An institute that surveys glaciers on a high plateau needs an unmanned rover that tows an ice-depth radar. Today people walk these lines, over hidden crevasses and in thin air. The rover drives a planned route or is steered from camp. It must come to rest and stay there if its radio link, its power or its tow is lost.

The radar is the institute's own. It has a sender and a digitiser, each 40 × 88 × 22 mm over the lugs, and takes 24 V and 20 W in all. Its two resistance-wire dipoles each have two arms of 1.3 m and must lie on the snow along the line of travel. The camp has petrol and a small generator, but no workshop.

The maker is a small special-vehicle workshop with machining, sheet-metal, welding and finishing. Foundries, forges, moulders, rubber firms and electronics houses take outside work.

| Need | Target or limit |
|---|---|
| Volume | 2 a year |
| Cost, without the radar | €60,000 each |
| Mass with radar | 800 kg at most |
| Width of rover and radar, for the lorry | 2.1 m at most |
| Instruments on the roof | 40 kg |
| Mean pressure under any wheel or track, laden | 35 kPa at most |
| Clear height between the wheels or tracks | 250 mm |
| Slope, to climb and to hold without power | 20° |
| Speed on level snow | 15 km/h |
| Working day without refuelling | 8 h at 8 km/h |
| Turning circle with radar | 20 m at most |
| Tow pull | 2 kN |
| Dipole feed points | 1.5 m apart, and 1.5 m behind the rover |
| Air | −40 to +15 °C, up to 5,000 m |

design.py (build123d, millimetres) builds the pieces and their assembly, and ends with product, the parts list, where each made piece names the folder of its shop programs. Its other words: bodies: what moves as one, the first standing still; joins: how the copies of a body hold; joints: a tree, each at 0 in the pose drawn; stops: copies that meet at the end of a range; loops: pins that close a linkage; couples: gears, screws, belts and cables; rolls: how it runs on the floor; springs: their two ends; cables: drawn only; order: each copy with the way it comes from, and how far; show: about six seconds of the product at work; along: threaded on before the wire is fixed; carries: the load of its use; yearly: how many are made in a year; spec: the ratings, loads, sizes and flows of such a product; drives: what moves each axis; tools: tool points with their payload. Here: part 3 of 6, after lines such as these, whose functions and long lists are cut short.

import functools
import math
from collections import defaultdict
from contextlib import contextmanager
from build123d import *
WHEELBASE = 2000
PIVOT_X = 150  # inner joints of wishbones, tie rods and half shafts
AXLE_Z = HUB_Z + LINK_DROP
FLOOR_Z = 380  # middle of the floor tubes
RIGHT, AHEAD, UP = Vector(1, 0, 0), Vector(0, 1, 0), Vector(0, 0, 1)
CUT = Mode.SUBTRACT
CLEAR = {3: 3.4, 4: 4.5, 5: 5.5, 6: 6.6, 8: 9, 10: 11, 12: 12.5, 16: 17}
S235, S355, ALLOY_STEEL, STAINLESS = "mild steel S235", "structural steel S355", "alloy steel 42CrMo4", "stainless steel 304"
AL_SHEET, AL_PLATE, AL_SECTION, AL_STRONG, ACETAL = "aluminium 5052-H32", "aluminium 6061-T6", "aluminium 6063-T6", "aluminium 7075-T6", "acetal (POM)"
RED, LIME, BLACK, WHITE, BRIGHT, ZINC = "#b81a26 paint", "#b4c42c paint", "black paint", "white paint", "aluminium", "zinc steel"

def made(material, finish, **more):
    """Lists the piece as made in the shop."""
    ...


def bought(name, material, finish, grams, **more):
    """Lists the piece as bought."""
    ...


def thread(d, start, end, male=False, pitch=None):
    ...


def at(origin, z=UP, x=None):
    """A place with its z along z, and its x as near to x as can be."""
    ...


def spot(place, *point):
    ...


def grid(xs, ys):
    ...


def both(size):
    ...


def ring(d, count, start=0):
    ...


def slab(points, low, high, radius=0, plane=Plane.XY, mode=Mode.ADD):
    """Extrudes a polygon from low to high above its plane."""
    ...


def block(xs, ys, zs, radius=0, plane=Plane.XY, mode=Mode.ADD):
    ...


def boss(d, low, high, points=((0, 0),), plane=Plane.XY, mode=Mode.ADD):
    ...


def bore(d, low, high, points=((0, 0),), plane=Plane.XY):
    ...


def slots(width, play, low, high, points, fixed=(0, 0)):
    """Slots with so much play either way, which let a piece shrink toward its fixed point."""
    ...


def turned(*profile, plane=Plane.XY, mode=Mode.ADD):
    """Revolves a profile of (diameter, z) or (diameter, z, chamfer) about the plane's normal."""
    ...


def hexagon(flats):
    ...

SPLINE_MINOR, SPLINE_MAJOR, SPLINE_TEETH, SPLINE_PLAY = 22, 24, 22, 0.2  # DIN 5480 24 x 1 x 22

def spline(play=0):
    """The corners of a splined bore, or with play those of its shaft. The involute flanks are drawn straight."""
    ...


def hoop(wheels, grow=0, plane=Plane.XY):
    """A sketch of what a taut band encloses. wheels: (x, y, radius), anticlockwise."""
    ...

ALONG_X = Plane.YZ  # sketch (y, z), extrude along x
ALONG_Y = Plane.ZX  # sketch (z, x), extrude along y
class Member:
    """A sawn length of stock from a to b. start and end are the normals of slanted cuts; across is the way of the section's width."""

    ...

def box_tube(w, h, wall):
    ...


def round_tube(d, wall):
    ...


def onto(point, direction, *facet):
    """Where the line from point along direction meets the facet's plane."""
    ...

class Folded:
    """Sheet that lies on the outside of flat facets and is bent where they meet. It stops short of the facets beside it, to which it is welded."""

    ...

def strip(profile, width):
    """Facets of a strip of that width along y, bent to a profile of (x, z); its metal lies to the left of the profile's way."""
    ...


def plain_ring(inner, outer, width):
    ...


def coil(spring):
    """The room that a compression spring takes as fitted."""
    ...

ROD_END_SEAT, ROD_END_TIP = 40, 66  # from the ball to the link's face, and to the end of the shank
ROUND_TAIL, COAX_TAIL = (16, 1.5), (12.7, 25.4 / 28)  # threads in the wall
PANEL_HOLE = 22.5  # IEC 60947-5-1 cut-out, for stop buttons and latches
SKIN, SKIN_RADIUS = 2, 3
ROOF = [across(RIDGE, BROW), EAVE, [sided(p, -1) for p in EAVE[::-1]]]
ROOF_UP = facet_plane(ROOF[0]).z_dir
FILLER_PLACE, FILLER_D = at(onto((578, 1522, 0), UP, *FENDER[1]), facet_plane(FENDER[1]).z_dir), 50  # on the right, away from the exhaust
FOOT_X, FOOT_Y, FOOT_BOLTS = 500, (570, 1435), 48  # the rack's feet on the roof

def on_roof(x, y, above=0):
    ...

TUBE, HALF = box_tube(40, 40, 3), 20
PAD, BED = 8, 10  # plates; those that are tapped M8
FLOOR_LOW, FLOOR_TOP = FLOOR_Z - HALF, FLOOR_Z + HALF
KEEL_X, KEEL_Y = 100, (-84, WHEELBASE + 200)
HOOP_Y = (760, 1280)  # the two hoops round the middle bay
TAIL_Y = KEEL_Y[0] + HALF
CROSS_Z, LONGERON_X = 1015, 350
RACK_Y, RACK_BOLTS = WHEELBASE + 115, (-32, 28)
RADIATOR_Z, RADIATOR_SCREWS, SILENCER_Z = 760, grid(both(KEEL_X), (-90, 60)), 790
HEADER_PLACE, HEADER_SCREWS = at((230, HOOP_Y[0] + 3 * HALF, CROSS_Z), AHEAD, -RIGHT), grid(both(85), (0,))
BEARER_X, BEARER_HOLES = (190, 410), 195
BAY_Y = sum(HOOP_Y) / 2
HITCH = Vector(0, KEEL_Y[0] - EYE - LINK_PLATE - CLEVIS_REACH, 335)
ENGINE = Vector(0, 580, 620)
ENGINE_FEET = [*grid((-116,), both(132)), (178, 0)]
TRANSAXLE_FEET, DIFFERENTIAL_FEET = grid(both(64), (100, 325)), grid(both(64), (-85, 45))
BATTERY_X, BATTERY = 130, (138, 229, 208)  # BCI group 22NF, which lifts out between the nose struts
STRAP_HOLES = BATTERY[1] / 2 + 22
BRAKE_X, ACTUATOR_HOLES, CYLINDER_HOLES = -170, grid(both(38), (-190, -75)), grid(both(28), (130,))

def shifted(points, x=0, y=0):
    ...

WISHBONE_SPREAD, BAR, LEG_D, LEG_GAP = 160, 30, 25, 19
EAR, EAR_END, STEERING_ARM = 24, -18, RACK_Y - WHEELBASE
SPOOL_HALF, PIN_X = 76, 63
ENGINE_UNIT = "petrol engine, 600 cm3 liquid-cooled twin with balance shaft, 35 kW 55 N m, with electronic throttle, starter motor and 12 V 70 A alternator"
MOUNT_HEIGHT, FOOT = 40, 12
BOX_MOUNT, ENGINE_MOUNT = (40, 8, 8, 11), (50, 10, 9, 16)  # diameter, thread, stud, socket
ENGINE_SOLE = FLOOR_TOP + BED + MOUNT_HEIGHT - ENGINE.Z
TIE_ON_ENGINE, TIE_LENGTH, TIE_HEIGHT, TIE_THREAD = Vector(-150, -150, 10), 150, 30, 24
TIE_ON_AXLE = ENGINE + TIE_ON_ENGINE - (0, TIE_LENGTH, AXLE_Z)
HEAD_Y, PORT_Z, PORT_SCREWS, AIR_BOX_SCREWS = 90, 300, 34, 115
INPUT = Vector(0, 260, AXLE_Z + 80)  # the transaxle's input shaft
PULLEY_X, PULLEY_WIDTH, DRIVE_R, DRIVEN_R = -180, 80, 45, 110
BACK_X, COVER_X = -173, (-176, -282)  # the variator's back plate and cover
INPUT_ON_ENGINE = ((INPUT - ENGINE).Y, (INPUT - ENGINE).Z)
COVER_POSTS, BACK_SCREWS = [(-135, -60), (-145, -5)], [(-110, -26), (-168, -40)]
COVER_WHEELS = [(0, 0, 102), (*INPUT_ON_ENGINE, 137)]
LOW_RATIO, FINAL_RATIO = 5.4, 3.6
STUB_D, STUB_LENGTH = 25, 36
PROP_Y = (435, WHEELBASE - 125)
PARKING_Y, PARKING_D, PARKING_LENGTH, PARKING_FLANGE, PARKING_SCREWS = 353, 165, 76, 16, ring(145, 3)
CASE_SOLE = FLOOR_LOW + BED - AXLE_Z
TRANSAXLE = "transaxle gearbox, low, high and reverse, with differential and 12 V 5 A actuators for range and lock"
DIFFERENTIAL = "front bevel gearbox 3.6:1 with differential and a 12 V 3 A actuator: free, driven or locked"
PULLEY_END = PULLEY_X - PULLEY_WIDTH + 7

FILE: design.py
# A sensor reads the travel of each shift fork, so the middle positions are found and a baulked dog is seen. x is the way that its lead leaves
RANGE_SENSOR, LOCK_SENSOR, FRONT_DRIVE_SENSOR = at((110, 205, 80), RIGHT, -UP), at((50, 85, 30), RIGHT, -UP), at((50, -95, 36), RIGHT, -AHEAD)
SENSOR_NOSE, SENSOR_OUTLET = 10, (7, 0, 8)


@bought(ENGINE_UNIT, "aluminium", "dark grey paint", 52000,
        threads=[*[thread(8, (x, -HEAD_Y, PORT_Z), (x, 20 - HEAD_Y, PORT_Z)) for x in both(PORT_SCREWS)],
                 *[thread(6, (x, HEAD_Y, PORT_Z), (x, HEAD_Y - 20, PORT_Z)) for x in both(AIR_BOX_SCREWS)],
                 *[thread(6, (COVER_X[1] + 3, *p), (COVER_X[1] + 23, *p)) for p in COVER_POSTS],
                 *[thread(6, (BACK_X, *p), (BACK_X + 14, *p)) for p in BACK_SCREWS], thread(10, TIE_ON_ENGINE, TIE_ON_ENGINE - UP * TIE_THREAD)])
def make_engine():
    with BuildPart() as part:
        block(both(118), both(110), both(150), 60, ALONG_X)
        block(both(120), both(78), (100, 265), 45)
        block(both(135), both(HEAD_Y), (265, 330), 8)
        block(both(115), both(65), (330, 352), 25)
        for z in (150, 180, 210, 240):
            block(both(126), both(84), (z, z + 6), 50)
        boss(170, 150, 160, plane=ALONG_X)
        boss(70, 10, 150, [(-112, 110)], ALONG_X)  # starter
        for x, y in ENGINE_FEET:
            root = (x * 0.72, y * 0.45)
            extrude(hoop([(x, y, 22), (*root, 32)], 0, Plane.XY.offset(ENGINE_SOLE)), FOOT, dir=UP)
            boss(36, ENGINE_SOLE, -90, [root])
        block((-180, -90), (-75, TIE_ON_ENGINE.Z), (BACK_X, -130), 12, ALONG_X)
        boss(80, BACK_X, -150, plane=ALONG_X)
        bore(6, BACK_X, BACK_X + 14, BACK_SCREWS, ALONG_X)
        boss(18, COVER_X[1] + 3, -150, COVER_POSTS, ALONG_X)
        bore(6, COVER_X[1] + 3, COVER_X[1] + 23, COVER_POSTS, ALONG_X)
        bore(CLEAR[10], ENGINE_SOLE, ENGINE_SOLE + FOOT, ENGINE_FEET)
        bore(10, -TIE_THREAD, 0, plane=Plane(TIE_ON_ENGINE))
        bore(40.1, BACK_X, 140, plane=ALONG_X)
        bore(8, -HEAD_Y, 20 - HEAD_Y, grid((PORT_Z,), both(PORT_SCREWS)), ALONG_Y)
        bore(6, HEAD_Y - 20, HEAD_Y, grid((PORT_Z,), both(AIR_BOX_SCREWS)), ALONG_Y)
        bore(31, -HEAD_Y, -30, [(PORT_Z, 0)], ALONG_Y)
        bore(40, 30, HEAD_Y, [(PORT_Z, 0)], ALONG_Y)
    return part.part


def pulley_seat():
    boss(29.98, PULLEY_END, PULLEY_X, plane=ALONG_X)
    block(both(4), (0, 18), (PULLEY_END + 5, PULLEY_X - 5), plane=ALONG_X)
    bore(10, PULLEY_END, PULLEY_END + 25, plane=ALONG_X)


PULLEY_THREAD = [thread(10, (PULLEY_END, 0, 0), (PULLEY_END + 25, 0, 0))]


@bought(ENGINE_UNIT, "steel", "steel", 3400, threads=PULLEY_THREAD)
def make_crankshaft():
    with BuildPart() as part:
        boss(40, PULLEY_X, 139.9, plane=ALONG_X)
        pulley_seat()
    return part.part


def mount_threads(screw, stud, socket):
    return [thread(screw, (0, 0, 0), (0, 0, -stud), True), thread(screw, (0, 0, MOUNT_HEIGHT), (0, 0, MOUNT_HEIGHT - socket))]


def rubber_mount(d, screw, stud, socket):
    with BuildPart() as part:
        boss(d, 0, MOUNT_HEIGHT)
        boss(screw, -stud, 0)
        bore(screw, MOUNT_HEIGHT - socket, MOUNT_HEIGHT)
    return part.part


@bought("rubber mount 40 x 40, M8 socket and M8 stud cut to 8", "rubber", "black rubber", 65, threads=mount_threads(*BOX_MOUNT[1:]))
def make_rubber_mount():
    return rubber_mount(*BOX_MOUNT)


@bought("captive rubber engine mount 50 x 40, 350 N/mm, M10 socket and M10 stud cut to 9", "rubber", "black rubber", 190, threads=mount_threads(*ENGINE_MOUNT[1:]))
def make_engine_mount():
    return rubber_mount(*ENGINE_MOUNT)


@bought("engine torque link, 150 between stiff bonded bushes for M10", "steel", BLACK, 420)
def make_engine_link():
    ends = [(0, 0), (0, -TIE_LENGTH)]
    with BuildPart() as part:
        boss(36, 3, TIE_HEIGHT - 3, ends)
        boss(22, 0, TIE_HEIGHT, ends)
        boss(16, -TIE_LENGTH, 0, [(TIE_HEIGHT / 2, 0)], ALONG_Y)
        bore(10.2, 0, TIE_HEIGHT, ends)
    return part.part


BELT_SPAN = (14, 42)


def pulley(running, rim):
    with BuildPart() as part:
        turned((0, 0), (2 * rim, 0), (2 * rim, 3), (2 * running, BELT_SPAN[0]), (2 * running, BELT_SPAN[1]), (2 * rim, 53), (2 * rim, 56), (130, 60), (110, PULLEY_WIDTH), (0, PULLEY_WIDTH))
        bore(30, 0, PULLEY_WIDTH - 6)
        block((0, 18.3), both(4), (0, PULLEY_WIDTH - 6), mode=CUT)
        bore(CLEAR[10], 0, PULLEY_WIDTH)
    return part.part


@bought("variator drive pulley with centrifugal clutch", "aluminium", BRIGHT, 4500)
def make_drive_pulley():
    return pulley(DRIVE_R, 95)


@bought("variator driven pulley with torque cam", "aluminium", BRIGHT, 5500)
def make_driven_pulley():
    return pulley(DRIVEN_R, 130)


@bought("variator belt 28 x 13", "rubber", "black rubber", 550)
def make_variator_belt():
    wheels, plane = [(0, 0, DRIVE_R), (*INPUT_ON_ENGINE, DRIVEN_R)], ALONG_X.offset(PULLEY_X - BELT_SPAN[1])
    with BuildPart() as part:
        extrude(hoop(wheels, 13, plane), BELT_SPAN[1] - BELT_SPAN[0], dir=RIGHT)
        extrude(hoop(wheels, 0, plane), BELT_SPAN[1] - BELT_SPAN[0], dir=RIGHT, mode=CUT)
    return part.part


@made(AL_SHEET, BLACK)
def make_variator_back():
    """Keeps thrown snow off the belt. Cooling air comes in round the crankshaft and leaves over the driven pulley."""
    gauge = BACK_X - COVER_X[0]
    with BuildPart() as part:
        extrude(hoop(COVER_WHEELS, 3), gauge, dir=UP)
        bore(52, 0, gauge, [(0, 0), INPUT_ON_ENGINE])
        bore(28, 0, gauge, ring(130, 8) + shifted(ring(220, 18)[1:9], *INPUT_ON_ENGINE))
        bore(19, 0, gauge, COVER_POSTS)
        bore(CLEAR[6], 0, gauge, BACK_SCREWS)
    return part.part


@bought("variator cover", "PP", "black plastic", 850)
def make_variator_cover():
    plane = ALONG_X.offset(COVER_X[0])
    with BuildPart() as part:
        extrude(hoop(COVER_WHEELS, 3, plane), COVER_X[0] - COVER_X[1], dir=-RIGHT)
        fillet(part.edges().group_by(Axis.X)[0], 28)
        with BuildPart(mode=CUT) as room:
            extrude(hoop(COVER_WHEELS, 0, plane), COVER_X[0] - COVER_X[1] - 3, dir=-RIGHT)
            fillet(room.edges().group_by(Axis.X)[0], 25)
        bore(CLEAR[6], COVER_X[1], COVER_X[0], COVER_POSTS, ALONG_X)
    return part.part


def crown_span(side, play=0):
    return sorted((side * (STUB_D / 2 + 0.1 - play), side * (26 + play)))


def case_feet(points, crown_side):
    for y in {y for _, y in points}:
        block(both(76), (y - 14, y + 14), (CASE_SOLE, CASE_SOLE + FOOT), 8)
    bore(CLEAR[8], CASE_SOLE, CASE_SOLE + FOOT, points)
    bore(40.1, *both(SPOOL_HALF), plane=ALONG_X)
    bore(STUB_D * FINAL_RATIO + 4, *crown_span(crown_side, 0.1), plane=ALONG_X)


def sensor_threads(*places):
    return [thread(12, place.position, spot(place, 0, 0, -SENSOR_NOSE - 2), pitch=1) for place in places]


def sensor_ports(*places):
    for place in places:
        bore(12, -SENSOR_NOSE - 2, 0, plane=Plane(place))


@bought("Hall shift fork position sensor M12x1, sealed, analogue, 12 V 15 mA", "stainless steel", "black plastic", 25, threads=[thread(12, (0, 0, 0), (0, 0, -SENSOR_NOSE), True, 1)])
def make_gear_sensor():
    with BuildPart() as part:
        turned((0, -SENSOR_NOSE), (12, -SENSOR_NOSE, 0.5), (12, 0), (2 * SENSOR_OUTLET[0], 0), (2 * SENSOR_OUTLET[0], 12, 1), (0, 12))
        slab(hexagon(17), 0, 4)
    return part.part


INPUT_ON_AXLE = (INPUT.Y, INPUT.Z - AXLE_Z)
INPUT_GEAR_D = 2 * INPUT_ON_AXLE[1] - STUB_D - 0.2


@bought(TRANSAXLE, "aluminium", "dark grey paint", 24000,
        threads=[*[thread(8, (x, PARKING_Y, z), (x, PARKING_Y - PARKING_FLANGE, z)) for z, x in PARKING_SCREWS], thread(10, TIE_ON_AXLE, TIE_ON_AXLE - UP * TIE_THREAD),
                 *sensor_threads(RANGE_SENSOR, LOCK_SENSOR)])
def make_transaxle():
    with BuildPart() as part:
        slab([(-54, -55), (20, CASE_SOLE), (350, CASE_SOLE), (350, 130), (280, 175), (150, 150), (-54, 48)], *both(50), 25, ALONG_X)
        boss(80, BACK_X + 5, -50, [INPUT_ON_AXLE], ALONG_X)
        boss(32, INPUT_ON_AXLE[1] - TIE_ON_AXLE.Z, 0, plane=Plane(TIE_ON_AXLE))
        bore(10, -TIE_THREAD, 0, plane=Plane(TIE_ON_AXLE))
        boss(PARKING_D, PARKING_Y - PARKING_FLANGE, PARKING_Y, plane=ALONG_Y)
        bore(8, PARKING_Y - PARKING_FLANGE, PARKING_Y, PARKING_SCREWS, ALONG_Y)
        block((150, 260), (40, 120), (50, 110), 15, ALONG_X)  # range selector
        for y in (135, 170, 205):
            block((y, y + 5), (-60, 30), both(60), plane=ALONG_X)
        case_feet(TRANSAXLE_FEET, 1)
        sensor_ports(RANGE_SENSOR, LOCK_SENSOR)
        bore(STUB_D + 0.1, 0, PROP_Y[0], plane=ALONG_Y)
        bore(40.1, COVER_X[0], 30, [INPUT_ON_AXLE], ALONG_X)
        bore(INPUT_GEAR_D + 4, *both(12.1), [INPUT_ON_AXLE], ALONG_X)
    return part.part


@bought(TRANSAXLE, "steel", "steel", 4500, threads=PULLEY_THREAD)
def make_transaxle_input():
    with BuildPart() as part:
        boss(40, PULLEY_X, 29.9, plane=ALONG_X)
        boss(INPUT_GEAR_D, *both(12), plane=ALONG_X)
        pulley_seat()
    return part.part


def spool(crown_side):
    with BuildPart() as part:
        boss(40, *both(SPOOL_HALF), plane=ALONG_X)
        boss(STUB_D * FINAL_RATIO, *crown_span(crown_side), plane=ALONG_X)
        for ends in ((-SPOOL_HALF, 38 - SPOOL_HALF), (SPOOL_HALF - 38, SPOOL_HALF)):
            slab(spline(), *ends, plane=ALONG_X, mode=CUT)
        bore(8, -20, 20, grid(both(PIN_X), (0,)))
    return part.part


def pinion_shaft(journal, length):
    with BuildPart() as part:
        boss(STUB_D - 0.04, 21, journal)
        slab(spline(SPLINE_PLAY), journal, length + STUB_LENGTH)
        bore(8, -20, 20, [(length + STUB_LENGTH / 2, 0)], ALONG_Y)
    return part.part


@bought(TRANSAXLE, "steel", "steel", 1200)
def make_transaxle_output():
    return spool(1)


@bought(TRANSAXLE, "steel", "steel", 1650)
def make_transaxle_pinion():
    return pinion_shaft(PARKING_Y, PROP_Y[0])


# On the pinion shaft, past the clutch and the range gears. 160 N m x 3.6 gives 4.0 kN at the belts; laden, a 20 degree slope pulls with 2.5
PARKING_BRAKE, PARKING_HUB = "spring-applied multi-disc brake 160 N m, sealed, released by 12 V 60 W or by its hand lever", 45


@bought(PARKING_BRAKE, "steel", "dark grey paint", 7800)
def make_parking_brake():
    with BuildPart() as part:
        turned((0, 0), (PARKING_D, 0, 1), (PARKING_D, PARKING_LENGTH, 2), (0, PARKING_LENGTH))
        boss(12, 0, 190, plane=Plane((0, 0, 35), z_dir=(1, 0.6, 0)))  # hand lever
        bore(44.1, 0, PARKING_LENGTH)
        bore(126, 7.9, 32.1)
        bore(CLEAR[8], 0, PARKING_LENGTH, PARKING_SCREWS)
    return part.part


@bought(PARKING_BRAKE, "steel", "steel", 1200)
def make_parking_brake_rotor():
    with BuildPart() as part:
        boss(44, 0, PARKING_HUB)
        boss(124, 8, 32)
        slab(spline(), 0, PARKING_HUB, mode=CUT)
    return part.part


@bought(DIFFERENTIAL, "aluminium", "dark grey paint", 7500, threads=sensor_threads(FRONT_DRIVE_SENSOR))
def make_differential():
    with BuildPart() as part:
        slab([(-105, CASE_SOLE), (62, CASE_SOLE), (62, 54), (-45, 54), (-105, 35)], *both(50), 30, ALONG_X)
        boss(60, PROP_Y[1] - WHEELBASE + 1, -100, plane=ALONG_Y)
        block((-120, -70), (15, 56), (15, 50), 8, ALONG_X)  # actuator
        case_feet(DIFFERENTIAL_FEET, -1)
        sensor_ports(FRONT_DRIVE_SENSOR)
        bore(STUB_D + 0.1, PROP_Y[1] - WHEELBASE, 0, plane=ALONG_Y)
    return part.part


@bought(DIFFERENTIAL, "steel", "steel", 1200)
def make_differential_output():
    return spool(-1)


@bought(DIFFERENTIAL, "steel", "steel", 520)
def make_differential_pinion():
    return pinion_shaft(WHEELBASE - PROP_Y[1], WHEELBASE - PROP_Y[1])


# The splines carry the torque, and a spring pin keeps each yoke on. Its joints and its slide only take up the frame's errors and flexing, and are drawn rigid
CARDAN = "cardan shaft 1440 long with two universal joints, a sliding spline +-20 and splined yokes, 900 N m"
CARDAN_CROSS, CARDAN_SLIDE = 67, (105, 200)


def universal_joint():
    boss(40, 0, CARDAN_CROSS - 22)
    for plane, back in ((ALONG_X, -29), (Plane.XZ, 29)):
        base = sorted((CARDAN_CROSS + back, CARDAN_CROSS + back * 0.65))
        block(both(14), base, both(30), plane=plane)
        for ear in ((-30, -20), (20, 30)):
            block(both(14), sorted((CARDAN_CROSS + back, CARDAN_CROSS)), ear, plane=plane)
            boss(28, *ear, [(0, CARDAN_CROSS)], plane)
        boss(16, *both(20), [(0, CARDAN_CROSS)], plane)
    boss(24, CARDAN_CROSS - 10, CARDAN_CROSS + 10)
    slab(spline(), 0, STUB_LENGTH + 2, mode=CUT)
    bore(8, -20, 20, [(STUB_LENGTH / 2, 0)], ALONG_Y)


@bought(CARDAN, "steel", BLACK, 4700)
def make_cardan_shaft():
    length = PROP_Y[1] - PROP_Y[0]
    with BuildPart() as part:
        universal_joint()
        boss(40, CARDAN_CROSS + 22, length - CARDAN_SLIDE[1] - 20)
        boss(28, CARDAN_CROSS + 22, length - CARDAN_SLIDE[0] - 20)
    return part.part


@bought(CARDAN, "steel", BLACK, 1600)
def make_cardan_slide():
    with BuildPart() as part:
        universal_joint()
        boss(42, CARDAN_CROSS + 22, CARDAN_SLIDE[1])
        bore(28.1, *CARDAN_SLIDE)
    return part.part


SHAFT_GUARD_D = 80
SHAFT_GUARD = Member(round_tube(SHAFT_GUARD_D, 1.5), (0, 705, AXLE_Z), (0, 1848, AXLE_Z))


@made(AL_SECTION, BRIGHT)
def make_shaft_guard():  # from the engine to the front yoke's pin, it keeps leads and hoses off the cardan shaft
    with BuildPart() as part:
        SHAFT_GUARD.saw()
    return part.part


GUARD_STUD = (FLOOR_TOP - AXLE_Z, -SHAFT_GUARD_D / 2 - 10)


@bought("rubber-lined two-screw pipe clamp 80 with M8 stud", "steel", ZINC, 130, threads=[thread(8, *[(0, 0, z) for z in GUARD_STUD[::-1]], True)])
def make_guard_clamp():
    radius = SHAFT_GUARD_D / 2
    with BuildPart() as part:
        boss(SHAFT_GUARD_D + 8, *both(10), plane=ALONG_Y)
        block(both(radius + 18), both(10), both(4), 4)
        boss(13, GUARD_STUD[1], -radius)
        boss(8, *GUARD_STUD)
        bore(SHAFT_GUARD_D, *both(10), plane=ALONG_Y)
    return part.part


SILENCER, SILENCER_R = Vector(0, 45, SILENCER_Z), 80
PIPE_D, PIPE_WALL, PIPE_BEND, PIPE_ANGLE, PIPE_FLANGE, GASKET = 35, 2, 80, 45, 6, 1.5
PIPE_START = ENGINE + (0, -HEAD_Y - GASKET - PIPE_FLANGE, PORT_Z)
PIPE_SLOPE = (PIPE_START.Z - SILENCER_Z - 2 * PIPE_BEND * (1 - math.cos(math.radians(PIPE_ANGLE)))) / math.sin(math.radians(PIPE_ANGLE))
PIPE_LEAD = (PIPE_START.Y - SILENCER.Y - SILENCER_R - 10 - 2 * PIPE_BEND * math.sin(math.radians(PIPE_ANGLE)) - PIPE_SLOPE * math.cos(math.radians(PIPE_ANGLE))) / 2


@made(STAINLESS, "stainless steel")
def make_exhaust_pipe():
    corner, drop = PIPE_LEAD + PIPE_BEND * math.tan(math.radians(PIPE_ANGLE / 2)), PIPE_START.Z - SILENCER_Z
    run = drop / math.tan(math.radians(PIPE_ANGLE))
    with BuildPart() as part:
        with BuildLine():
            FilletPolyline((0, 0, 0), (0, -corner, 0), (0, -corner - run, -drop), (0, -2 * corner - run, -drop), radius=PIPE_BEND)
        with BuildSketch(Plane.XZ):
            Circle(PIPE_D / 2)
            Circle(PIPE_D / 2 - PIPE_WALL, mode=CUT)
        sweep()
    return part.part


def port_plate(thickness):
    with BuildPart() as part:
        block(both(PORT_SCREWS + 14), both(26), (0, thickness), 18)
        bore(PIPE_D - 2 * PIPE_WALL, 0, thickness)
        bore(CLEAR[8], 0, thickness, grid(both(PORT_SCREWS), (0,)))
    return part.part


@made(STAINLESS, "stainless steel")
def make_exhaust_flange():
    return port_plate(PIPE_FLANGE)


@bought("multi-layer steel exhaust port gasket", STAINLESS, "stainless steel", 30)
def make_exhaust_gasket():
    return port_plate(GASKET)


SILENCER_LUG = TAIL_Y + HALF - SILENCER.Y
TAIL_PIPE, TAIL_PIPE_LENGTH = Plane((-190, 0, 0), z_dir=(-0.4, -1, -0.7)), 315  # it ends beside the tail, behind the boots and the radius rods, and blows rearward

@bought("silencer 160 x 460 with bellows inlet, graphite-packed collar and tail pipe", STAINLESS, "#4a3026 paint", 6500,
        threads=[thread(8, (x, SILENCER_LUG, 0), (x, SILENCER_LUG + 18, 0)) for x in both(KEEL_X)])
def make_silencer():
    with BuildPart() as part:
        turned((0, -235), (2 * SILENCER_R, -235, 6), (2 * SILENCER_R, 235, 6), (0, 235), plane=ALONG_X)
        turned((0, 0), (50, 0), (50, 180), (72, 205), (72, 255), (50, 295), (50, TAIL_PIPE_LENGTH), (0, TAIL_PIPE_LENGTH), plane=TAIL_PIPE)
        stay_foot, stay_head = TAIL_PIPE.from_local_coords((0, 0, 240)), Vector(-220, -60, 30)
        boss(8, 0, (stay_head - stay_foot).length, plane=Plane(stay_foot, z_dir=stay_head - stay_foot))
        folds = [(56 if k % 2 else 47, SILENCER_R + 5 + 5 * k) for k in range(11)]  # they let the engine move and the hot pipe grow
        turned((0, 0), (47, 0), *folds, (47, SILENCER_R + 75), (0, SILENCER_R + 75), plane=ALONG_Y)
        bore(PIPE_D + 8, 0, SILENCER_R + 52, plane=ALONG_Y)
        bore(PIPE_D + 0.2, 0, SILENCER_R + 75, plane=ALONG_Y)
        bore(2 * SILENCER_R - 6, *both(228), plane=ALONG_X)
        bore(44, 0, TAIL_PIPE_LENGTH, plane=TAIL_PIPE)
        boss(24, SILENCER_LUG, SILENCER_LUG + 22, grid((0,), both(KEEL_X)), ALONG_Y)
        bore(8, SILENCER_LUG, SILENCER_LUG + 18, grid((0,), both(KEEL_X)), ALONG_Y)
    return part.part


@bought("air filter box with snow screen", "PP", "black plastic", 1400)
def make_air_box():
    with BuildPart() as part:
        block(both(AIR_BOX_SCREWS + 12), both(24), (0, 6), 10)
        boss(48, 0, 40)
        block(both(95), (-90, 50), (40, 220), 30)
        bore(40, 0, 220)
        bore(CLEAR[6], 0, 6, grid(both(AIR_BOX_SCREWS), (0,)))
    return part.part


BAY_X = sum(BEARER_X) / 2
BAY_FEET = grid(both(BEARER_X[1] - BAY_X), both(BEARER_HOLES))
TANK, TANK_PLACE = (320, 340, 360), at((BAY_X, BAY_Y, FLOOR_LOW + BED))
TANK_NECK, NECK_LENGTH, TANK_VENT = Plane((80, 20, TANK[2] - 20), z_dir=(0, 1, 1)), 90, (20, 110)
FILLER_DEPTH = 50


@bought("closed fuel tank 35 l with 12 V 4 A pump, spigots for filler and vent hoses and steel-bushed feet, filled", "HDPE", "black plastic", 30000)
def make_fuel_tank():
    with BuildPart() as part:
        block(both(TANK[0] / 2), both(TANK[1] / 2), (0, TANK[2]), 40)
        fillet(part.edges().group_by(Axis.Z)[-1], 30)
        block(both(135), both(BEARER_HOLES + 18), (0, FOOT), 15)
        boss(38, 0, NECK_LENGTH, plane=TANK_NECK)
        boss(24, TANK[2], TANK[2] + 20, [TANK_VENT])  # roll-over valve
        boss(90, TANK[2], TANK[2] + 20, [(-60, -60)])
        bore(CLEAR[8], 0, FOOT, BAY_FEET)
    return part.part


@bought("fuel filler for a 38 hose, with vented cap, vent spigot and gasket", "aluminium", BLACK, 240, threads=[thread(FILLER_D, (0, 0, 0), (0, 0, -18), True, 1.5)])
def make_fuel_filler():  # the tank is filled and breathes outside the shell
    with BuildPart() as part:
        turned((0, -FILLER_DEPTH), (38, -FILLER_DEPTH, 1), (38, -18), (FILLER_D, -18), (FILLER_D, 0), (68, 0), (68, 4, 1), (58, 4), (58, 16, 3), (0, 16))
        block(both(24), both(4), (16, 26), 3)
    return part.part


@bought("lock nut M50x1.5", "aluminium", BRIGHT, 20, threads=[thread(FILLER_D, (0, 0, 0), (0, 0, 7), pitch=1.5)])
def make_filler_nut():
    with BuildPart() as part:
        slab(hexagon(60), 0, 7)
        bore(FILLER_D, 0, 7)
    return part.part


RADIATOR_HALF, SHROUD_Y, CORE_Y, RADIATOR_TANK = (300, 145), 94, (106, 146), 24


@bought("two-pass radiator 600 x 290 with bleed spigot, shroud and two 240 fans, 12 V 240 W in all", "aluminium", "dark grey paint", 9500,
        threads=[thread(8, (x, 0, z), (x, 20, z)) for x, z in RADIATOR_SCREWS])
def make_radiator():
    """It fills the nose. The fans draw 0.7 m3/s through the grille and out by the front arches: 35 kW at a rise of 50 K in air of 1 kg/m3."""
    (width, height), core = RADIATOR_HALF, RADIATOR_HALF[1] - RADIATOR_TANK
    fans = grid((0,), both(width / 2))
    with BuildPart() as part:
        block(both(width), (SHROUD_Y, CORE_Y[1]), both(core))
        for zs in ((-height, -core), (core, height)):
            block(both(width), (SHROUD_Y, CORE_Y[1] + 4), zs)
        for z in range(-100, 101, 20):
            block(both(width), (CORE_Y[1], CORE_Y[1] + 2), (z - 3, z + 3))
        boss(244, SHROUD_Y - 30, SHROUD_Y, fans, ALONG_Y)
        bore(238, SHROUD_Y - 30, CORE_Y[0], fans, ALONG_Y)
        boss(90, SHROUD_Y - 55, CORE_Y[0], fans, ALONG_Y)
        for x in both(KEEL_X):
            block((x - 11, x + 11), (0, 20), both(height))
            for zs in ((-height, 15 - height), (height - 15, height)):
                block((x - 11, x + 11), (0, SHROUD_Y), zs)
        bore(8, 0, 20, [(z, x) for x, z in RADIATOR_SCREWS], ALONG_Y)
    return part.part


HEADER = (70, 55, 80)  # half width, half height, depth


@bought("coolant header tank 1 l with 1.1 bar filler cap and steel-bushed lugs, half filled", "PP", "white plastic", 900)
def make_header_tank():  # the highest point of the circuit, within reach of the right door
    width, height, depth = HEADER
    with BuildPart() as part:
        block(both(width), both(height), (0, depth), 12)
        block(both(HEADER_SCREWS[1][0] + 12), both(14), (0, 6), 6)
        boss(45, height, height + 22, [(depth / 2, 0)], ALONG_Y)
        bore(CLEAR[6], 0, 6, HEADER_SCREWS)
    return part.part


# ---------------------------------------------------------------- Steering and brake

RACK_SET = "steering rack and pinion, end take-off, 100 travel, with end stops"
STEERING_UNIT = "worm gear motor 12 V 480 W, 100 N m at 24 rpm, with spring-applied holding brake, coil 12 V 1 A, and absolute angle sensor"
RACK, RACK_SOLE = Vector(0, RACK_Y, AXLE_Z), FLOOR_TOP - AXLE_Z
PINION_Y, PINION_R, RACK_FLANGE = -26, 20, 55
STEERING_SCREWS, STEERING_ANGLE = grid(both(56), (0,)), 25


@bought(RACK_SET, "aluminium", "dark grey paint", 1600, threads=[thread(8, (x, PINION_Y, RACK_FLANGE), (x, PINION_Y, RACK_FLANGE - 14)) for x, _ in STEERING_SCREWS])
def make_rack_housing():
    with BuildPart() as part:
        boss(46, *both(80), plane=ALONG_X)
        block(both(KEEL_X + 14), (RACK_BOLTS[0] - 12, RACK_BOLTS[1] + 12), (RACK_SOLE, RACK_SOLE + PAD), 8)
        block(both(70), both(12), (RACK_SOLE, 0))
        boss(40, -25, RACK_FLANGE, [(0, PINION_Y)])
        block(both(68), (PINION_Y - 20, PINION_Y + 20), (RACK_FLANGE - 14, RACK_FLANGE), 10)
        bore(28.1, *both(80), plane=ALONG_X)
        bore(22.1, -18.1, RACK_FLANGE, [(0, PINION_Y)])
        block(both(6), (PINION_Y, 0), both(6), mode=CUT)
        bore(8, RACK_FLANGE - 14, RACK_FLANGE, shifted(STEERING_SCREWS, y=PINION_Y))
        bore(CLEAR[8], RACK_SOLE, RACK_SOLE + PAD, grid(both(KEEL_X), RACK_BOLTS))
    return part.part


@bought(RACK_SET, "steel", "steel", 1600, threads=[thread(12, (x, 0, EAR / 2), (x, 0, -EAR / 2)) for x in both(PIVOT_X)])
def make_rack_bar():
    with BuildPart() as part:
        boss(28, *both(PIVOT_X - 20), plane=ALONG_X)
        for x in both(PIVOT_X):
            block((x - 20, x + 20), both(15), both(EAR / 2), 4)
        bore(12, *both(EAR), grid(both(PIVOT_X), (0,)))
    return part.part


@bought(RACK_SET, "steel", "steel", 180)
def make_rack_pinion():
    with BuildPart() as part:
        boss(22, -18 - RACK_FLANGE, 0)
        slab(hexagon(15), -22, 0, mode=CUT)
    return part.part


@bought(STEERING_UNIT, "aluminium", BLACK, 4200)
def make_steering_motor():
    with BuildPart() as part:
        boss(90, 0, 85)
        block(both(68), both(20), (0, FOOT), 10)
        boss(76, -200, 0, [(52, 8)], ALONG_Y)
        boss(44, 85, 100)  # angle sensor
        bore(20.1, 0, 70.1)
        bore(CLEAR[8], 0, FOOT, STEERING_SCREWS)
    return part.part


@bought(STEERING_UNIT, "steel", "steel", 200)
def make_steering_output():
    with BuildPart() as part:
        boss(20, 0, 70)
        slab(hexagon(14.95), -20, 0)
    return part.part


# A spring puts the four discs on, and the actuator holds them off against its 1330 N. Without current the clutch frees the ball screw, and the spring's 1100 N
# at 10 of stroke give 0.9 kN at each belt, whatever the differentials do; laden, a 20 degree slope pulls with 2.5 kN in all
BRAKE_UNIT = "ball screw actuator 12 V 120 W, 1500 N, 30 stroke, with self-locking gear, release clutch 12 V 0.8 A and hand wind"
MASTER_UNIT = "tandem brake master cylinder 19 bore with reservoir, a front and a rear circuit"
BRAKE_Z, BRAKE_STROKE, RAM_END, RAM_WASHER = 32, 30, 30, 6
BRAKE_SPRING = {"wire": 6, "outer": 46, "active_coils": 9, "fitted_length": 90, "free_length": 148}
ACTUATOR_FACE = RAM_END - BRAKE_SPRING["fitted_length"]


@bought(BRAKE_UNIT, "aluminium", BRIGHT, 1500)
def make_brake_actuator():
    with BuildPart() as part:
        for y in {y for _, y in ACTUATOR_HOLES}:
            block(both(48), (y - 12, y + 12), (0, 10), 5)
        block((8, 56), both(24), (-205, ACTUATOR_FACE), 6, ALONG_Y)
        boss(32, ACTUATOR_FACE, 0, [(BRAKE_Z, 0)], ALONG_Y)
        block((8, 110), both(26), (-210, -170), 12, ALONG_Y)
        boss(46, -170, -70, [(82, 0)], ALONG_Y)
        bore(20.1, -120, 0, [(BRAKE_Z, 0)], ALONG_Y)
        bore(CLEAR[6], 0, 10, ACTUATOR_HOLES)
    return part.part


@bought(BRAKE_UNIT, "steel", "chrome", 300, threads=[thread(10, (0, RAM_END, BRAKE_Z), (0, 12, BRAKE_Z))])
def make_brake_ram():
    with BuildPart() as part:
        boss(20, -120, RAM_END, [(BRAKE_Z, 0)], ALONG_Y)
        bore(10, 12, RAM_END, [(BRAKE_Z, 0)], ALONG_Y)
    return part.part


@made("spring steel", BLACK)
def make_brake_spring():
    return coil(BRAKE_SPRING)


@made(S355, ZINC)
def make_ram_washer():
    return plain_ring(CLEAR[10], BRAKE_SPRING["outer"] + 2, RAM_WASHER)


@bought(MASTER_UNIT, "aluminium", BRIGHT, 550)
def make_master_cylinder():
    with BuildPart() as part:
        block(both(38), (115, 145), (0, 10), 5)
        block((8, 52), both(18), (80, 190), 8, ALONG_Y)
        boss(36, 50, 100, [(0, 165)])
        bore(19.1, 88, 118 + BRAKE_STROKE, [(BRAKE_Z, 0)], ALONG_Y)
        bore(10.1, 80, 88, [(BRAKE_Z, 0)], ALONG_Y)
        bore(CLEAR[6], 0, 10, CYLINDER_HOLES)
    return part.part


@bought(MASTER_UNIT, "steel", "steel", 100, threads=[thread(10, (0, 15, BRAKE_Z), (0, 50, BRAKE_Z), True)])
def make_master_piston():
    with BuildPart() as part:
        boss(10, 15, 88, [(BRAKE_Z, 0)], ALONG_Y)
        boss(19, 88, 118, [(BRAKE_Z, 0)], ALONG_Y)
    return part.part


# ---------------------------------------------------------------- Supply and controls

TERMINALS, STRAP_WIDTH = grid((-48,), both(88)), 50


@bought("AGM battery 12 V 55 Ah with covered terminals and terminal fuses of 250 and 80 A", "PP", "black plastic", 17000)
def make_battery():
    with BuildPart() as part:
        block(both(BATTERY[0] / 2), both(BATTERY[1] / 2), (0, BATTERY[2]), 6)
        chamfer(part.edges().group_by(Axis.Z)[-1], 3)
        boss(18, BATTERY[2], BATTERY[2] + 18, TERMINALS)
        for xs in ((-42, -STRAP_WIDTH / 2), (STRAP_WIDTH / 2, 58)):
            block(xs, both(75), (BATTERY[2], BATTERY[2] + 6), 4)  # vent covers
    return part.part


STRAP_GAUGE, MAT, MAT_SQUEEZED = 2, 10, 7


@made("foam", "black rubber")
def make_battery_mat():  # presses the battery up into its strap
    with BuildPart() as part:
        block(both(BATTERY[0] / 2 - 5), both(BATTERY[1] / 2 - 5), (0, MAT), 6)
    return part.part


STRAP_HALF = [(BATTERY[1] / 2, MAT_SQUEEZED + BATTERY[2]), (BATTERY[1] / 2, 0), (STRAP_HOLES + 12, 0)]
BATTERY_STRAP = Folded(strip([(-x, z) for x, z in STRAP_HALF[::-1]] + STRAP_HALF, STRAP_WIDTH), STRAP_GAUGE, 2.5)


@made(STAINLESS, "stainless steel")
def make_battery_strap():
    with BuildPart() as part:
        BATTERY_STRAP.fold()
        bore(CLEAR[6], 0, STRAP_GAUGE, grid(both(STRAP_HOLES), (0,)))
    return part.part


def module(width, length, height, screw=4, sole=4):
    """A cased unit with a lug at each end."""
    with BuildPart() as part:
        block(both(width / 2), both(length / 2), (0, height), 4)
        block(both(12), both(length / 2 + 3 * screw + 2), (0, sole), 3)
        bore(CLEAR[screw], 0, sole, lug_holes(length, screw))
    return part.part


def lug_holes(length, screw=4):
    return grid((0,), both(length / 2 + 1.5 * screw + 1))


FUSE_BOX_SIZE = (70, 130, 70)


@bought("power box 12 V with a fuse for each lead, negative bar, surge suppressor and two 80 A ignition contactors in series, coils 0.3 A each", "PA6", "black plastic", 850)
def make_fuse_box():
    return module(*FUSE_BOX_SIZE, screw=6, sole=10)


HARNESS_PLACE, HARNESS_GAUGE, HARNESS_SCREWS = at((0, HOOP_Y[1] - 3 * HALF, 0), -AHEAD), 8, grid(both(60), (FLOOR_Z, CROSS_Z))
HARNESS_PLAY = 4  # the lower screws hold the plate, and it slides under the upper ones as it shrinks in the cold
COOLANT, LEAD_WAYS = (25, 748), [(-108, 570), (-20, 565), (20, 585), (-80, 640), (-60, 800), (-100, 820), (105, 690), (77, 715), (-54, 665)]  # x, z
DRIVER_BOX, DRIVER_BOX_SIZE = (82, 598), (70, 100, 40)
SWITCH, SWITCH_SCREWS, SWITCH_STUDS, SWITCH_FLANGE, SWITCH_DEPTH = (63, 900), grid((0,), both(26)), grid(both(12), (0,)), 5, 65
SWITCH_PLACE = HARNESS_PLACE * Pos(*SWITCH)


@made(ACETAL, "black plastic")
def make_harness_plate():
    """Stands in the front hoop, and bears the hoses, the heavy leads and the main switch."""
    low, high, arch_top = FLOOR_Z - 14, CROSS_Z + 14, AXLE_Z + 65
    with BuildPart() as part:
        half = [(44, arch_top), (44, low), (76, low), (76, FLOOR_TOP + 10), (130, AXLE_Z), (130, high)]
        slab(half + [(-x, z) for x, z in half[::-1]], 0, HARNESS_GAUGE, 8)
        block((-111, -43), (590, 621), (0, HARNESS_GAUGE), 8, mode=CUT)
        block((-105, 15), (855, 985), (0, HARNESS_GAUGE), 20, mode=CUT)
        bore(20, 0, HARNESS_GAUGE, LEAD_WAYS)
        bore(28, 0, HARNESS_GAUGE, grid(both(COOLANT[0]), COOLANT[1:]))
        bore(25, 0, HARNESS_GAUGE, [SWITCH])
        slots(CLEAR[6], HARNESS_PLAY, 0, HARNESS_GAUGE, HARNESS_SCREWS[1::2], (0, FLOOR_Z))
        bore(CLEAR[6], 0, HARNESS_GAUGE, HARNESS_SCREWS[::2] + shifted(SWITCH_SCREWS, *SWITCH) + shifted(lug_holes(DRIVER_BOX_SIZE[1], 6), *DRIVER_BOX))
    return part.part


@bought("sealed CAN output module 12 V with four current-limited 8 A bridges, two 3 A outputs and six analogue inputs", "aluminium", BLACK, 350)
def make_driver_box():
    return module(*DRIVER_BOX_SIZE, screw=6, sole=6)


@bought("main isolator switch 12 V 300 A with key and two M10 studs under insulating boots", "PA6", "#d0281e plastic", 160)
def make_main_switch():  # within an arm's reach of either door
    with BuildPart() as part:
        block(both(20), both(34), (-SWITCH_FLANGE, 0), 12)
        boss(38, -45, 0)
        boss(18, -SWITCH_DEPTH, -40, SWITCH_STUDS)
        boss(24, 0, 25)
        block(both(3), both(11), (25, 55), 2)
        bore(CLEAR[6], -SWITCH_FLANGE, 0, SWITCH_SCREWS)
    return part.part


BOX, BOX_WALL, BOX_DECK = (320, 340, 140), 3, 10
BOX_PLACE = at((-BAY_X, BAY_Y, FLOOR_LOW + BED + MOUNT_HEIGHT))
LID_SCREWS, DECK_SCREWS = grid(both(150), both(160)), grid(both(130), both(140))
PORTS, PORT_HEIGHT = range(-140, 141, 14), 105
# Every lead from the shell and the rack unplugs at the box's rear wall
SOCKET_WALL, COAX_SOCKETS, ROUND_SOCKETS = at((0, -BOX[1] / 2 - 5, 0), -AHEAD), [(-85, 55), (-62, 55), (-39, 55), (-16, 55), (-82, 96)], [(-52, 96), (10, 96)]
UNITS = {"Computer": ((-65, -55), (110, 150, 60)), "Motor bridge": ((75, 84), (70, 100, 30)), "Radar supply": ((75, -26), (60, 60, 25)), "Box heater": ((75, -111), (50, 50, 15))}
BOARD, BOARD_AT, BOARD_POST = (80, 56, 1.6), (-60, 98), 10
PLUGS = {"supply": (26, 14), "stop": (26, 0), "coil": (26, -14), "heartbeat": (-28, -8), "enable": (-28, 8)}
BOARD_HOLES = grid(both(BOARD[0] / 2 - 5), both(BOARD[1] / 2 - 5))


@bought("sealed aluminium enclosure 320 x 340 x 140 with 21-way membrane cable entry and a tapped socket plate", "aluminium", "grey paint", 3200,
        threads=[*[thread(5, (*p, BOX[2]), (*p, BOX[2] - 14)) for p in LID_SCREWS], *[thread(4, (*p, BOX_DECK), (*p, 2)) for p in DECK_SCREWS],
                 *[thread(d, spot(SOCKET_WALL, *p), spot(SOCKET_WALL, *p, -8), pitch=pitch) for (d, pitch), row in ((COAX_TAIL, COAX_SOCKETS), (ROUND_TAIL, ROUND_SOCKETS)) for p in row]])
def make_control_box():
    with BuildPart() as part:
        block(both(BOX[0] / 2), both(BOX[1] / 2), (0, BOX[2]), 10)
        block(both(152), (PORT_HEIGHT - 14, PORT_HEIGHT + 14), (0, BOX[0] / 2 + 5), 6, ALONG_X)
        block((-100, 28), (40, 114), (-8, 0), 6, Plane(SOCKET_WALL))
        bore(COAX_TAIL[0], -8, 0, COAX_SOCKETS, Plane(SOCKET_WALL))
        bore(ROUND_TAIL[0], -8, 0, ROUND_SOCKETS, Plane(SOCKET_WALL))
        for x, y in BAY_FEET:
            block((x - 20, x + 20), (y - 28, y + 28), (0, 6), 8)
        block(both(BOX[0] / 2 - BOX_WALL), both(BOX[1] / 2 - BOX_WALL), (BOX_WALL, BOX[2]), 7, mode=CUT)
        boss(16, 0, BOX[2], LID_SCREWS)
        boss(12, 0, BOX_DECK, DECK_SCREWS)
        bore(5, BOX[2] - 14, BOX[2], LID_SCREWS)
        bore(4, 2, BOX_DECK, DECK_SCREWS)
        bore(CLEAR[8], 0, 6, BAY_FEET)
        bore(11, BOX[0] / 2 - BOX_WALL, BOX[0] / 2 + 5, grid(PORTS, (PORT_HEIGHT,)), ALONG_X)
    return part.part


@bought("enclosure lid with gasket", "aluminium", "grey paint", 1100)
def make_control_lid():
    with BuildPart() as part:
        block(both(BOX[0] / 2), both(BOX[1] / 2), (0, 4), 10)
        bore(CLEAR[5], 0, 4, LID_SCREWS)
    return part.part


@made(AL_SHEET, BRIGHT)
def make_control_deck():
    with BuildPart() as part:
        block(both(140), both(152), (0, 5), 8)
        bore(CLEAR[4], 0, 5, DECK_SCREWS)
        bore(4, 0, 5, [p for centre, size in UNITS.values() for p in shifted(lug_holes(size[1]), *centre)])
        bore(3, 0, 5, shifted(BOARD_HOLES, *BOARD_AT))
    return part.part


@bought("fanless vehicle computer 12 V 35 W with dual GNSS receiver, IMU, two radios, satellite modem and CAN", "aluminium", "dark grey paint", 1300)
def make_computer():
    return module(*UNITS["Computer"][1])


@bought("two-channel motor driver 12 V, 60 A a channel, with CAN and a programmable, isolated stop input", "aluminium", BLACK, 300)
def make_motor_bridge():
    return module(*UNITS["Motor bridge"][1])


@bought("isolated converter 12 V to 24 V 50 W", "aluminium", BRIGHT, 180)
def make_radar_supply():
    return module(*UNITS["Radar supply"][1])


@bought("PTC heater 12 V 30 W with thermostat and thermal fuse", "aluminium", BRIGHT, 90)
def make_box_heater():
    return module(*UNITS["Box heater"][1])


@made("FR4", "green")
def make_stop_board():
    with BuildPart() as part:
        block(both(BOARD[0] / 2), both(BOARD[1] / 2), (0, BOARD[2]))
        bore(3.2, 0, BOARD[2], BOARD_HOLES)
    return part.part


@bought("hexagon spacer M3 x 10, male and female", "brass", "brass", 2, threads=[thread(3, (0, 0, 0), (0, 0, -5), True), thread(3, (0, 0, BOARD_POST), (0, 0, 3))])
def make_board_spacer():
    with BuildPart() as part:
        slab(hexagon(5.5), 0, BOARD_POST)
        boss(3, -5, 0)
        bore(3, 3, BOARD_POST)
    return part.part


# ---------------------------------------------------------------- Roof rack

RAIL_X, RAIL_Y, RAIL_Z = 575, (90, 1710), 1300
RUNG_Y = (RAIL_Y[0] + HALF, FOOT_Y[0], 1320, RAIL_Y[1] - 60)
BAR_HEIGHT, FOOT_PLATE = 20, 6
BAR_TOP = RAIL_Z + HALF + BAR_HEIGHT
GNSS_Y, WHIP_Y, GANTRY_Y = 165, 290, (1400, 1500)
WHIP_X, PUCK_X, STOP_X = 250, -160, 385
GANTRY_X, GANTRY_BAR, GANTRY_TOP = (-547, -271), 30, 1485
CAMERA_X, CAMERA = -475, (100, 70, 20)
SLOT_LIP, PROFILE_CORE, POST_THREAD = 4.3, 6.8, 20
RING_WAY = 32  # lets the stop button's ring and its key into the rung


def t_slot(size, lip, cavity, depth, hollow=0):
    """A stock slot 8 profile, its core bored for M8. The light one has a square hollow in each corner."""
    chambers = [shifted(ring(hollow * math.sqrt(2), 4, 45), *corner) for corner in grid(*[both((size - hollow) / 2 - 1.8)] * 2) if hollow]
    half = [(x, y - size / 2) for x, y in ((4.1, 0), (4.1, lip), (cavity / 2, lip), (cavity / 2, lip + 2), (4, depth))]
    side = [(-size / 2, -size / 2), *[(-x, y) for x, y in half], *half[::-1]]
    return {"type": "polygon", "outline": [(x * c - y * s, x * s + y * c) for c, s in ((1, 0), (0, 1), (-1, 0), (0, -1)) for x, y in side],
            "core": PROFILE_CORE, "holes": [ring(PROFILE_CORE, 36), *chambers]}


RAIL_PROFILE, GANTRY_PROFILE = t_slot(2 * HALF, SLOT_LIP, 20, 12.25, 6.4), t_slot(GANTRY_BAR, 2.2, 16.5, 9)
RACK_RAIL = Member(RAIL_PROFILE, (RAIL_X, RAIL_Y[0], RAIL_Z), (RAIL_X, RAIL_Y[1], RAIL_Z))
RACK_RUNG = END_RUNG = Member(box_tube(40, 40, 2), (HALF - RAIL_X, 0, RAIL_Z), (RAIL_X - HALF, 0, RAIL_Z))
RACK_POST = Member(round_tube(30, 3), on_roof(FOOT_X, FOOT_Y[1], SKIN + FOOT_PLATE), (FOOT_X, RUNG_Y[2], RAIL_Z - HALF), ROOF_UP, UP, AHEAD)
ANTENNA_BAR = WHIP_BAR = GANTRY_SILL = Member({"type": "rect", "w": GANTRY_BAR, "h": BAR_HEIGHT}, (-RAIL_X - HALF, 0, BAR_TOP - BAR_HEIGHT / 2), (RAIL_X + HALF, 0, BAR_TOP - BAR_HEIGHT / 2))
GANTRY_POST = Member(GANTRY_PROFILE, (0, 0, BAR_TOP), (0, 0, GANTRY_TOP - GANTRY_BAR))
GANTRY_BEAM = Member(GANTRY_PROFILE, (GANTRY_X[0] - 42, 0, GANTRY_TOP - GANTRY_BAR / 2), (GANTRY_X[1] + 42, 0, GANTRY_TOP - GANTRY_BAR / 2))


def along_bar(*xs):
    return [(x, 0, BAR_TOP) for x in xs]


@made(AL_SECTION, BLACK)
def make_rack_rail():
    with BuildPart() as part:
        RACK_RAIL.saw()
    return part.part


@made(AL_SECTION, BLACK)
def make_rack_rung():
    with BuildPart() as part:
        RACK_RUNG.saw()
    return part.part


@made(AL_SECTION, BLACK)
def make_end_rung():
    with BuildPart() as part:
        END_RUNG.saw()
        END_RUNG.drill(PANEL_HOLE, AHEAD, (-STOP_X, 0, RAIL_Z))
        END_RUNG.drill(RING_WAY, AHEAD, (-STOP_X, 0, RAIL_Z), start=0)
    return part.part


@made(AL_SECTION, BLACK)
def make_rack_post():
    with BuildPart() as part:
        RACK_POST.saw()
    return part.part


@made(AL_SECTION, BLACK)
def make_antenna_bar():
    with BuildPart() as part:
        ANTENNA_BAR.saw()
        ANTENNA_BAR.drill(CLEAR[8], UP, *along_bar(*both(RAIL_X)))
    return part.part


@made(AL_SECTION, BLACK)
def make_whip_bar():
    with BuildPart() as part:
        WHIP_BAR.saw()
        WHIP_BAR.drill(CLEAR[8], UP, *along_bar(*both(RAIL_X), *both(WHIP_X), PUCK_X))
    return part.part


@made(AL_SECTION, BRIGHT)
def make_gantry_sill():
    with BuildPart() as part:
        GANTRY_SILL.saw()
        GANTRY_SILL.drill(CLEAR[8], UP, *along_bar(*both(RAIL_X), *GANTRY_X))
    return part.part


@made(AL_SECTION, BRIGHT)
def make_gantry_beam():
    with BuildPart() as part:
        GANTRY_BEAM.saw()
    return part.part


@made(AL_SECTION, BRIGHT)
def make_gantry_post():
    with BuildPart() as part:
        GANTRY_POST.saw()
        bore(8, 0, POST_THREAD)
    return part.part


def end_cap(size):
    with BuildPart() as part:
        block(both(size / 2), both(size / 2), (0, 4), 3)
        chamfer(part.edges().group_by(Axis.Z)[-1], 1)
        turned((0, 0), (PROFILE_CORE + 0.08, 0), (PROFILE_CORE + 0.08, -10, 0.8), (0, -10))
    return part.part


@bought("push-in end cap for a 40 x 40 slot 8 profile, ribbed peg", "PA6", "black plastic", 6)
def make_rail_cap():
    return end_cap(2 * HALF)


@bought("push-in end cap for a 30 x 30 slot 8 profile, ribbed peg", "PA6", "black plastic", 4)
def make_beam_cap():
    return end_cap(GANTRY_BAR)


@made(AL_SHEET, BRIGHT)
def make_gantry_gusset():
    with BuildPart() as part:
        slab([(-10, -10), (32, -10), (32, 0), (0, 32), (-10, 32)], *both(1.5), 2)
    return part.part


@made(AL_SHEET, BRIGHT)
def make_camera_plate():
    with BuildPart() as part:
        block(both(60), both(58), (0, 5), 5)
        bore(4, 0, 5, lug_holes(CAMERA[1]))
    return part.part


@bought("stereo camera IP67, 12 V 6 W", "aluminium", BLACK, 260)
def make_camera():
    with BuildPart() as part:
        add(module(*CAMERA))
        boss(14, 0, CAMERA[1] / 2 + 4, grid((CAMERA[2] / 2,), both(32)), ALONG_Y)  # lenses
    return part.part


@made(AL_SHEET, BLACK)
def make_rack_foot():
    with BuildPart() as part:
        block(both(28), both(FOOT_BOLTS + 14), (0, FOOT_PLATE), 8)
        bore(CLEAR[8], 0, FOOT_PLATE, grid((0,), both(FOOT_BOLTS)))
    return part.part


FORK_TOE = onto((FOOT_X, FOOT_Y[0] - FOOT_PLATE / 2, 0), UP, *[p + ROOF_UP * (SKIN + FOOT_PLATE) for p in ROOF[0]]).Z - RAIL_Z + HALF


@made(AL_SHEET, BLACK)
def make_rack_fork():
    with BuildPart() as part:
        slab([(-17, FORK_TOE), (17, FORK_TOE), (48, 0), (20, 0), (0, -55), (-20, 0), (-48, 0)], *both(FOOT_PLATE / 2), 3)
    return part.part


@bought("T-slot nut M8, slot 8, 13.5 x 7.2 x 22", "steel", ZINC, 10, threads=[thread(8, (0, 0, 1.5), (0, 0, -5.7))])
def make_slot_nut():
    half = [(1.5, 3.9), (0, 3.9), (0, 6.75), (-3, 6.75), (-5.7, 4.8)]
    with BuildPart() as part:
        slab(half + [(z, -x) for z, x in half[::-1]], *both(11), plane=ALONG_Y)
        bore(8, -7, 2)
    return part.part


GNSS_FOOT, GNSS_POST, UNC_D, UNC_PITCH = 15, 65, 15.875, 25.4 / 11  # 5/8-11 UNC survey mount
UNC_RELIEF, STUD_SOCKET, STUD = (12.5, 5), 18, 60


@bought("DIN 976 stud M8 x 60", "steel", ZINC, 19, threads=[thread(8, (0, 0, 0), (0, 0, -STUD), True)])
def make_antenna_stud():
    with BuildPart() as part:
        boss(8, -STUD, 0)
    return part.part


@made(AL_PLATE, BLACK)
def make_antenna_foot():
    with BuildPart() as part:
        turned((CLEAR[8], 0), (80, 0), (80, 7), (30, GNSS_FOOT), (CLEAR[8], GNSS_FOOT))
    return part.part


@made("stainless steel 303", "stainless steel")
def make_antenna_post():
    neck, relief = UNC_RELIEF
    with BuildPart() as part:
        turned((0, STUD_SOCKET), (8, STUD_SOCKET), (8, 0), (22, 0), (22, GNSS_POST), (neck, GNSS_POST), (neck, GNSS_POST + relief), (UNC_D, GNSS_POST + relief),
               (UNC_D, GNSS_POST + 20, 1.6), (0, GNSS_POST + 20))
        bore(6, *both(11), [(0, 30)], ALONG_X)  # tommy bar hole
    return part.part


@bought("survey GNSS antenna 145, 5 V 45 mA, TNC socket", "ASA", "white plastic", 380, threads=[thread(UNC_D, (0, 0, 0), (0, 0, 22), pitch=UNC_PITCH)])
def make_satellite_antenna():
    with BuildPart() as part:
        with BuildSketch(Plane.XZ):
            with BuildLine():
                Polyline((0, 57), (0, 0), (22, 0), (42, 12), (46, 26), (72, 31), (72, 37))
                RadiusArc((72, 37), (0, 57), -140)
            make_face()
        revolve(axis=Axis.Z)
        bore(UNC_D, 0, 22)
    return part.part


WHIP_BASE, WHIP_LENGTH = 38, 482


@made(AL_PLATE, BLACK)
def make_whip_base():
    with BuildPart() as part:
        with BuildSketch(Plane.XZ):
            with BuildLine():
                Polyline((14, WHIP_BASE), (0, WHIP_BASE), (0, 0), (47, 0), (47, 12))
                RadiusArc((47, 12), (14, WHIP_BASE), -45)
            make_face()
        revolve(axis=Axis.Z)
        bore(8, 0, WHIP_BASE)
    return part.part


@bought("glass-fibre radio whip 900 MHz, 50 ohm, M8 stud", "PVC", "#55585f plastic", 170, threads=[thread(8, (0, 0, 0), (0, 0, -15), True)])
def make_whip():
    with BuildPart() as part:
        turned((0, -15), (8, -15), (8, 0), (20, 0), (20, 90), (17, 92), (17, WHIP_LENGTH - 20), (20, WHIP_LENGTH - 20), (20, WHIP_LENGTH, 3), (0, WHIP_LENGTH))
    return part.part


@bought("satellite modem puck antenna 76, 50 ohm", "ASA", "black plastic", 110, threads=[thread(8, (0, 0, 0), (0, 0, 13))])
def make_puck_antenna():
    with BuildPart() as part:
        turned((8, 0), (76, 0), (76, 12), (40, 26), (0, 26), (0, 13), (8, 13))
    return part.part


@bought("emergency stop button 22, normally closed, IP67", "PA6", "#d0281e plastic", 45, threads=[thread(22, (0, 0, 0), (0, 0, -12), True, 1.5)])
def make_stop_button():
    with BuildPart() as part:
        turned((0, -50), (19, -50), (19, -12), (22, -12), (22, 0), (30, 0), (30, 8), (20, 8), (20, 14), (40, 14), (40, 28, 5), (0, 28))
    return part.part


@bought("fixing ring M22x1.5", "PA6", "black plastic", 1, threads=[thread(22, (0, 0, 0), (0, 0, 6), pitch=1.5)])
def make_fixing_ring():
    return plain_ring(22, 28, 6)


# ---------------------------------------------------------------- Towed frame: its origin is on the snow under the board's rear edge

TOW_LENGTH, TOW_YAW, TOW_PITCH = 2710, -12, 2  # 150 less would bring a feed point within 1.5 m of the rover in the tightest turn
# With the tow plugged in the computer keeps the lock to 15 degrees, which swings the hitch 22. A sensor in each cheek reads the last 9 degrees of the swing: the computer
# eases the lock or ends reversing at 24, and stops the rover at 28. Failing that the head meets a cheek and the shear pin parts. At a cheek the braces are 29 or more from
# the rear belts within 15 degrees of roll, and more than 22 at 25, however the frame tilts and the tracks pitch and ride
TOW_SWING, TOW_HEAD_SIZE, STOP_CHEEK, STOP_CHEEK_WALL = 33, 40, 25, 22
TOW_HEAD_HEIGHT = 50  # cheeks and sensors are level with the ball, and the tall head faces them however the frame tilts
TOW = Pos(0, HITCH.Y) * Rot(Z=TOW_YAW) * Pos(0, -TOW_LENGTH) * Rot(X=TOW_PITCH)
TOW_HEAD = spot(TOW.inverse(), *HITCH) - AHEAD * (ROD_END_SEAT + BAR)
SPINE_WIDTH, SPINE_HEIGHT, SPINE_LENGTH, SPINE_WALL = 140, 45, 1640, 4
CROSSBAR_Y, CROSSBAR_HALF, CROSSBAR_WALL = 1380, 910, 4
# The shear pin parts at 2.5 kN. On a caught block that puts 280 MPa in the welded steel fork, and 220 in the crossbar, which has no weld
DRAWBAR_SIZE, DRAWBAR_END, FORK_Y, EYE_GAUGE = 35, Vector(0, 1660, 16), 1890, 6
DRAWBAR_FOOT, DRAWBAR_LAP, DRAWBAR_SCREWS, DRAWBAR_SEAT_Y = 10, 60, grid(both(28), (0,)), (1510, 1610)
PLANK, HOSE_X, HOSE_Z, HOSE_D, GUARD_D = (1740, 140, 8), 840, 22, 32, 38
PLANK_Y, PLANK_TOP = PLANK[1] / 2, SPINE_HEIGHT + PAD + PLANK[2]
CLAMP_WIDTH, CLAMP_SCREWS, FEED_SCREWS = 60, grid(both(23), (0,)), [(-23, -45), (23, 45)]
HOSE_GRIP, FEED_HOLE, GLAND_WAY, KEY_HOLE = HOSE_D - 1, 9, 25, 12  # the squeezed hose seals the feed hole below, and a gland above
BRIDGE_SCREWS = grid(both(105), both(56))
BRACE_X, BRACE_SCREWS, CROSSBAR_STUDS, TOW_PAD = 405, grid(both(38), (0,)), grid(both(50), (0,)), 15
BRACE_FOOT, SEAT_HALF, SEAT_SCREWS = 12, SPINE_WIDTH / 2 - SPINE_WALL, both(12)
TRANSMITTER_X, TRANSMITTER = -258, (130, 116, 66)
RECEIVER_X, RECEIVER = 15, (80, 116, 66)
HOUSING_WALL, HOUSING_FLOOR, HOUSING_LID, HOUSING_PORT = 8, 12, 3, 48
LEDGE, LEDGE_DEPTH, LID_SEAL = 4.5, 2, 3  # the lid closes on the rim and squeezes its seal by a third
PACK_X, PACK = -130, (100, 90, 45)
PEDESTAL_X, PEDESTAL_HALF, PEDESTAL_HEIGHT = 145, 50, 120
PEDESTAL_SCREWS = grid(both(PEDESTAL_HALF + 15), (0,))
RADAR_CARD = (40, 60, 22)
GROMMET, GROMMET_D = (0, 26), 14
TAILS = {-1: [(-840, -80), (-803, -262), (-789, -471), (-752, -676), (-744, -915), (-693, -1255)],
         1: [(840, -80), (918, -390), (874, -628), (765, -932), (730, -1137), (725, -1275)]}
FRONT_GUARD, REAR_GUARD = (580, 1245), (240, 930)  # y on the straight; length from the board along the tail

SPINE = Member({"type": "channel", "w": SPINE_WIDTH, "h": SPINE_HEIGHT, "wall": SPINE_WALL}, (0, SPINE_LENGTH, 0), (0, 0, 0))
DRAWBAR = Member(box_tube(DRAWBAR_SIZE, DRAWBAR_SIZE, 4), TOW_HEAD, DRAWBAR_END, AHEAD, AHEAD, UP)
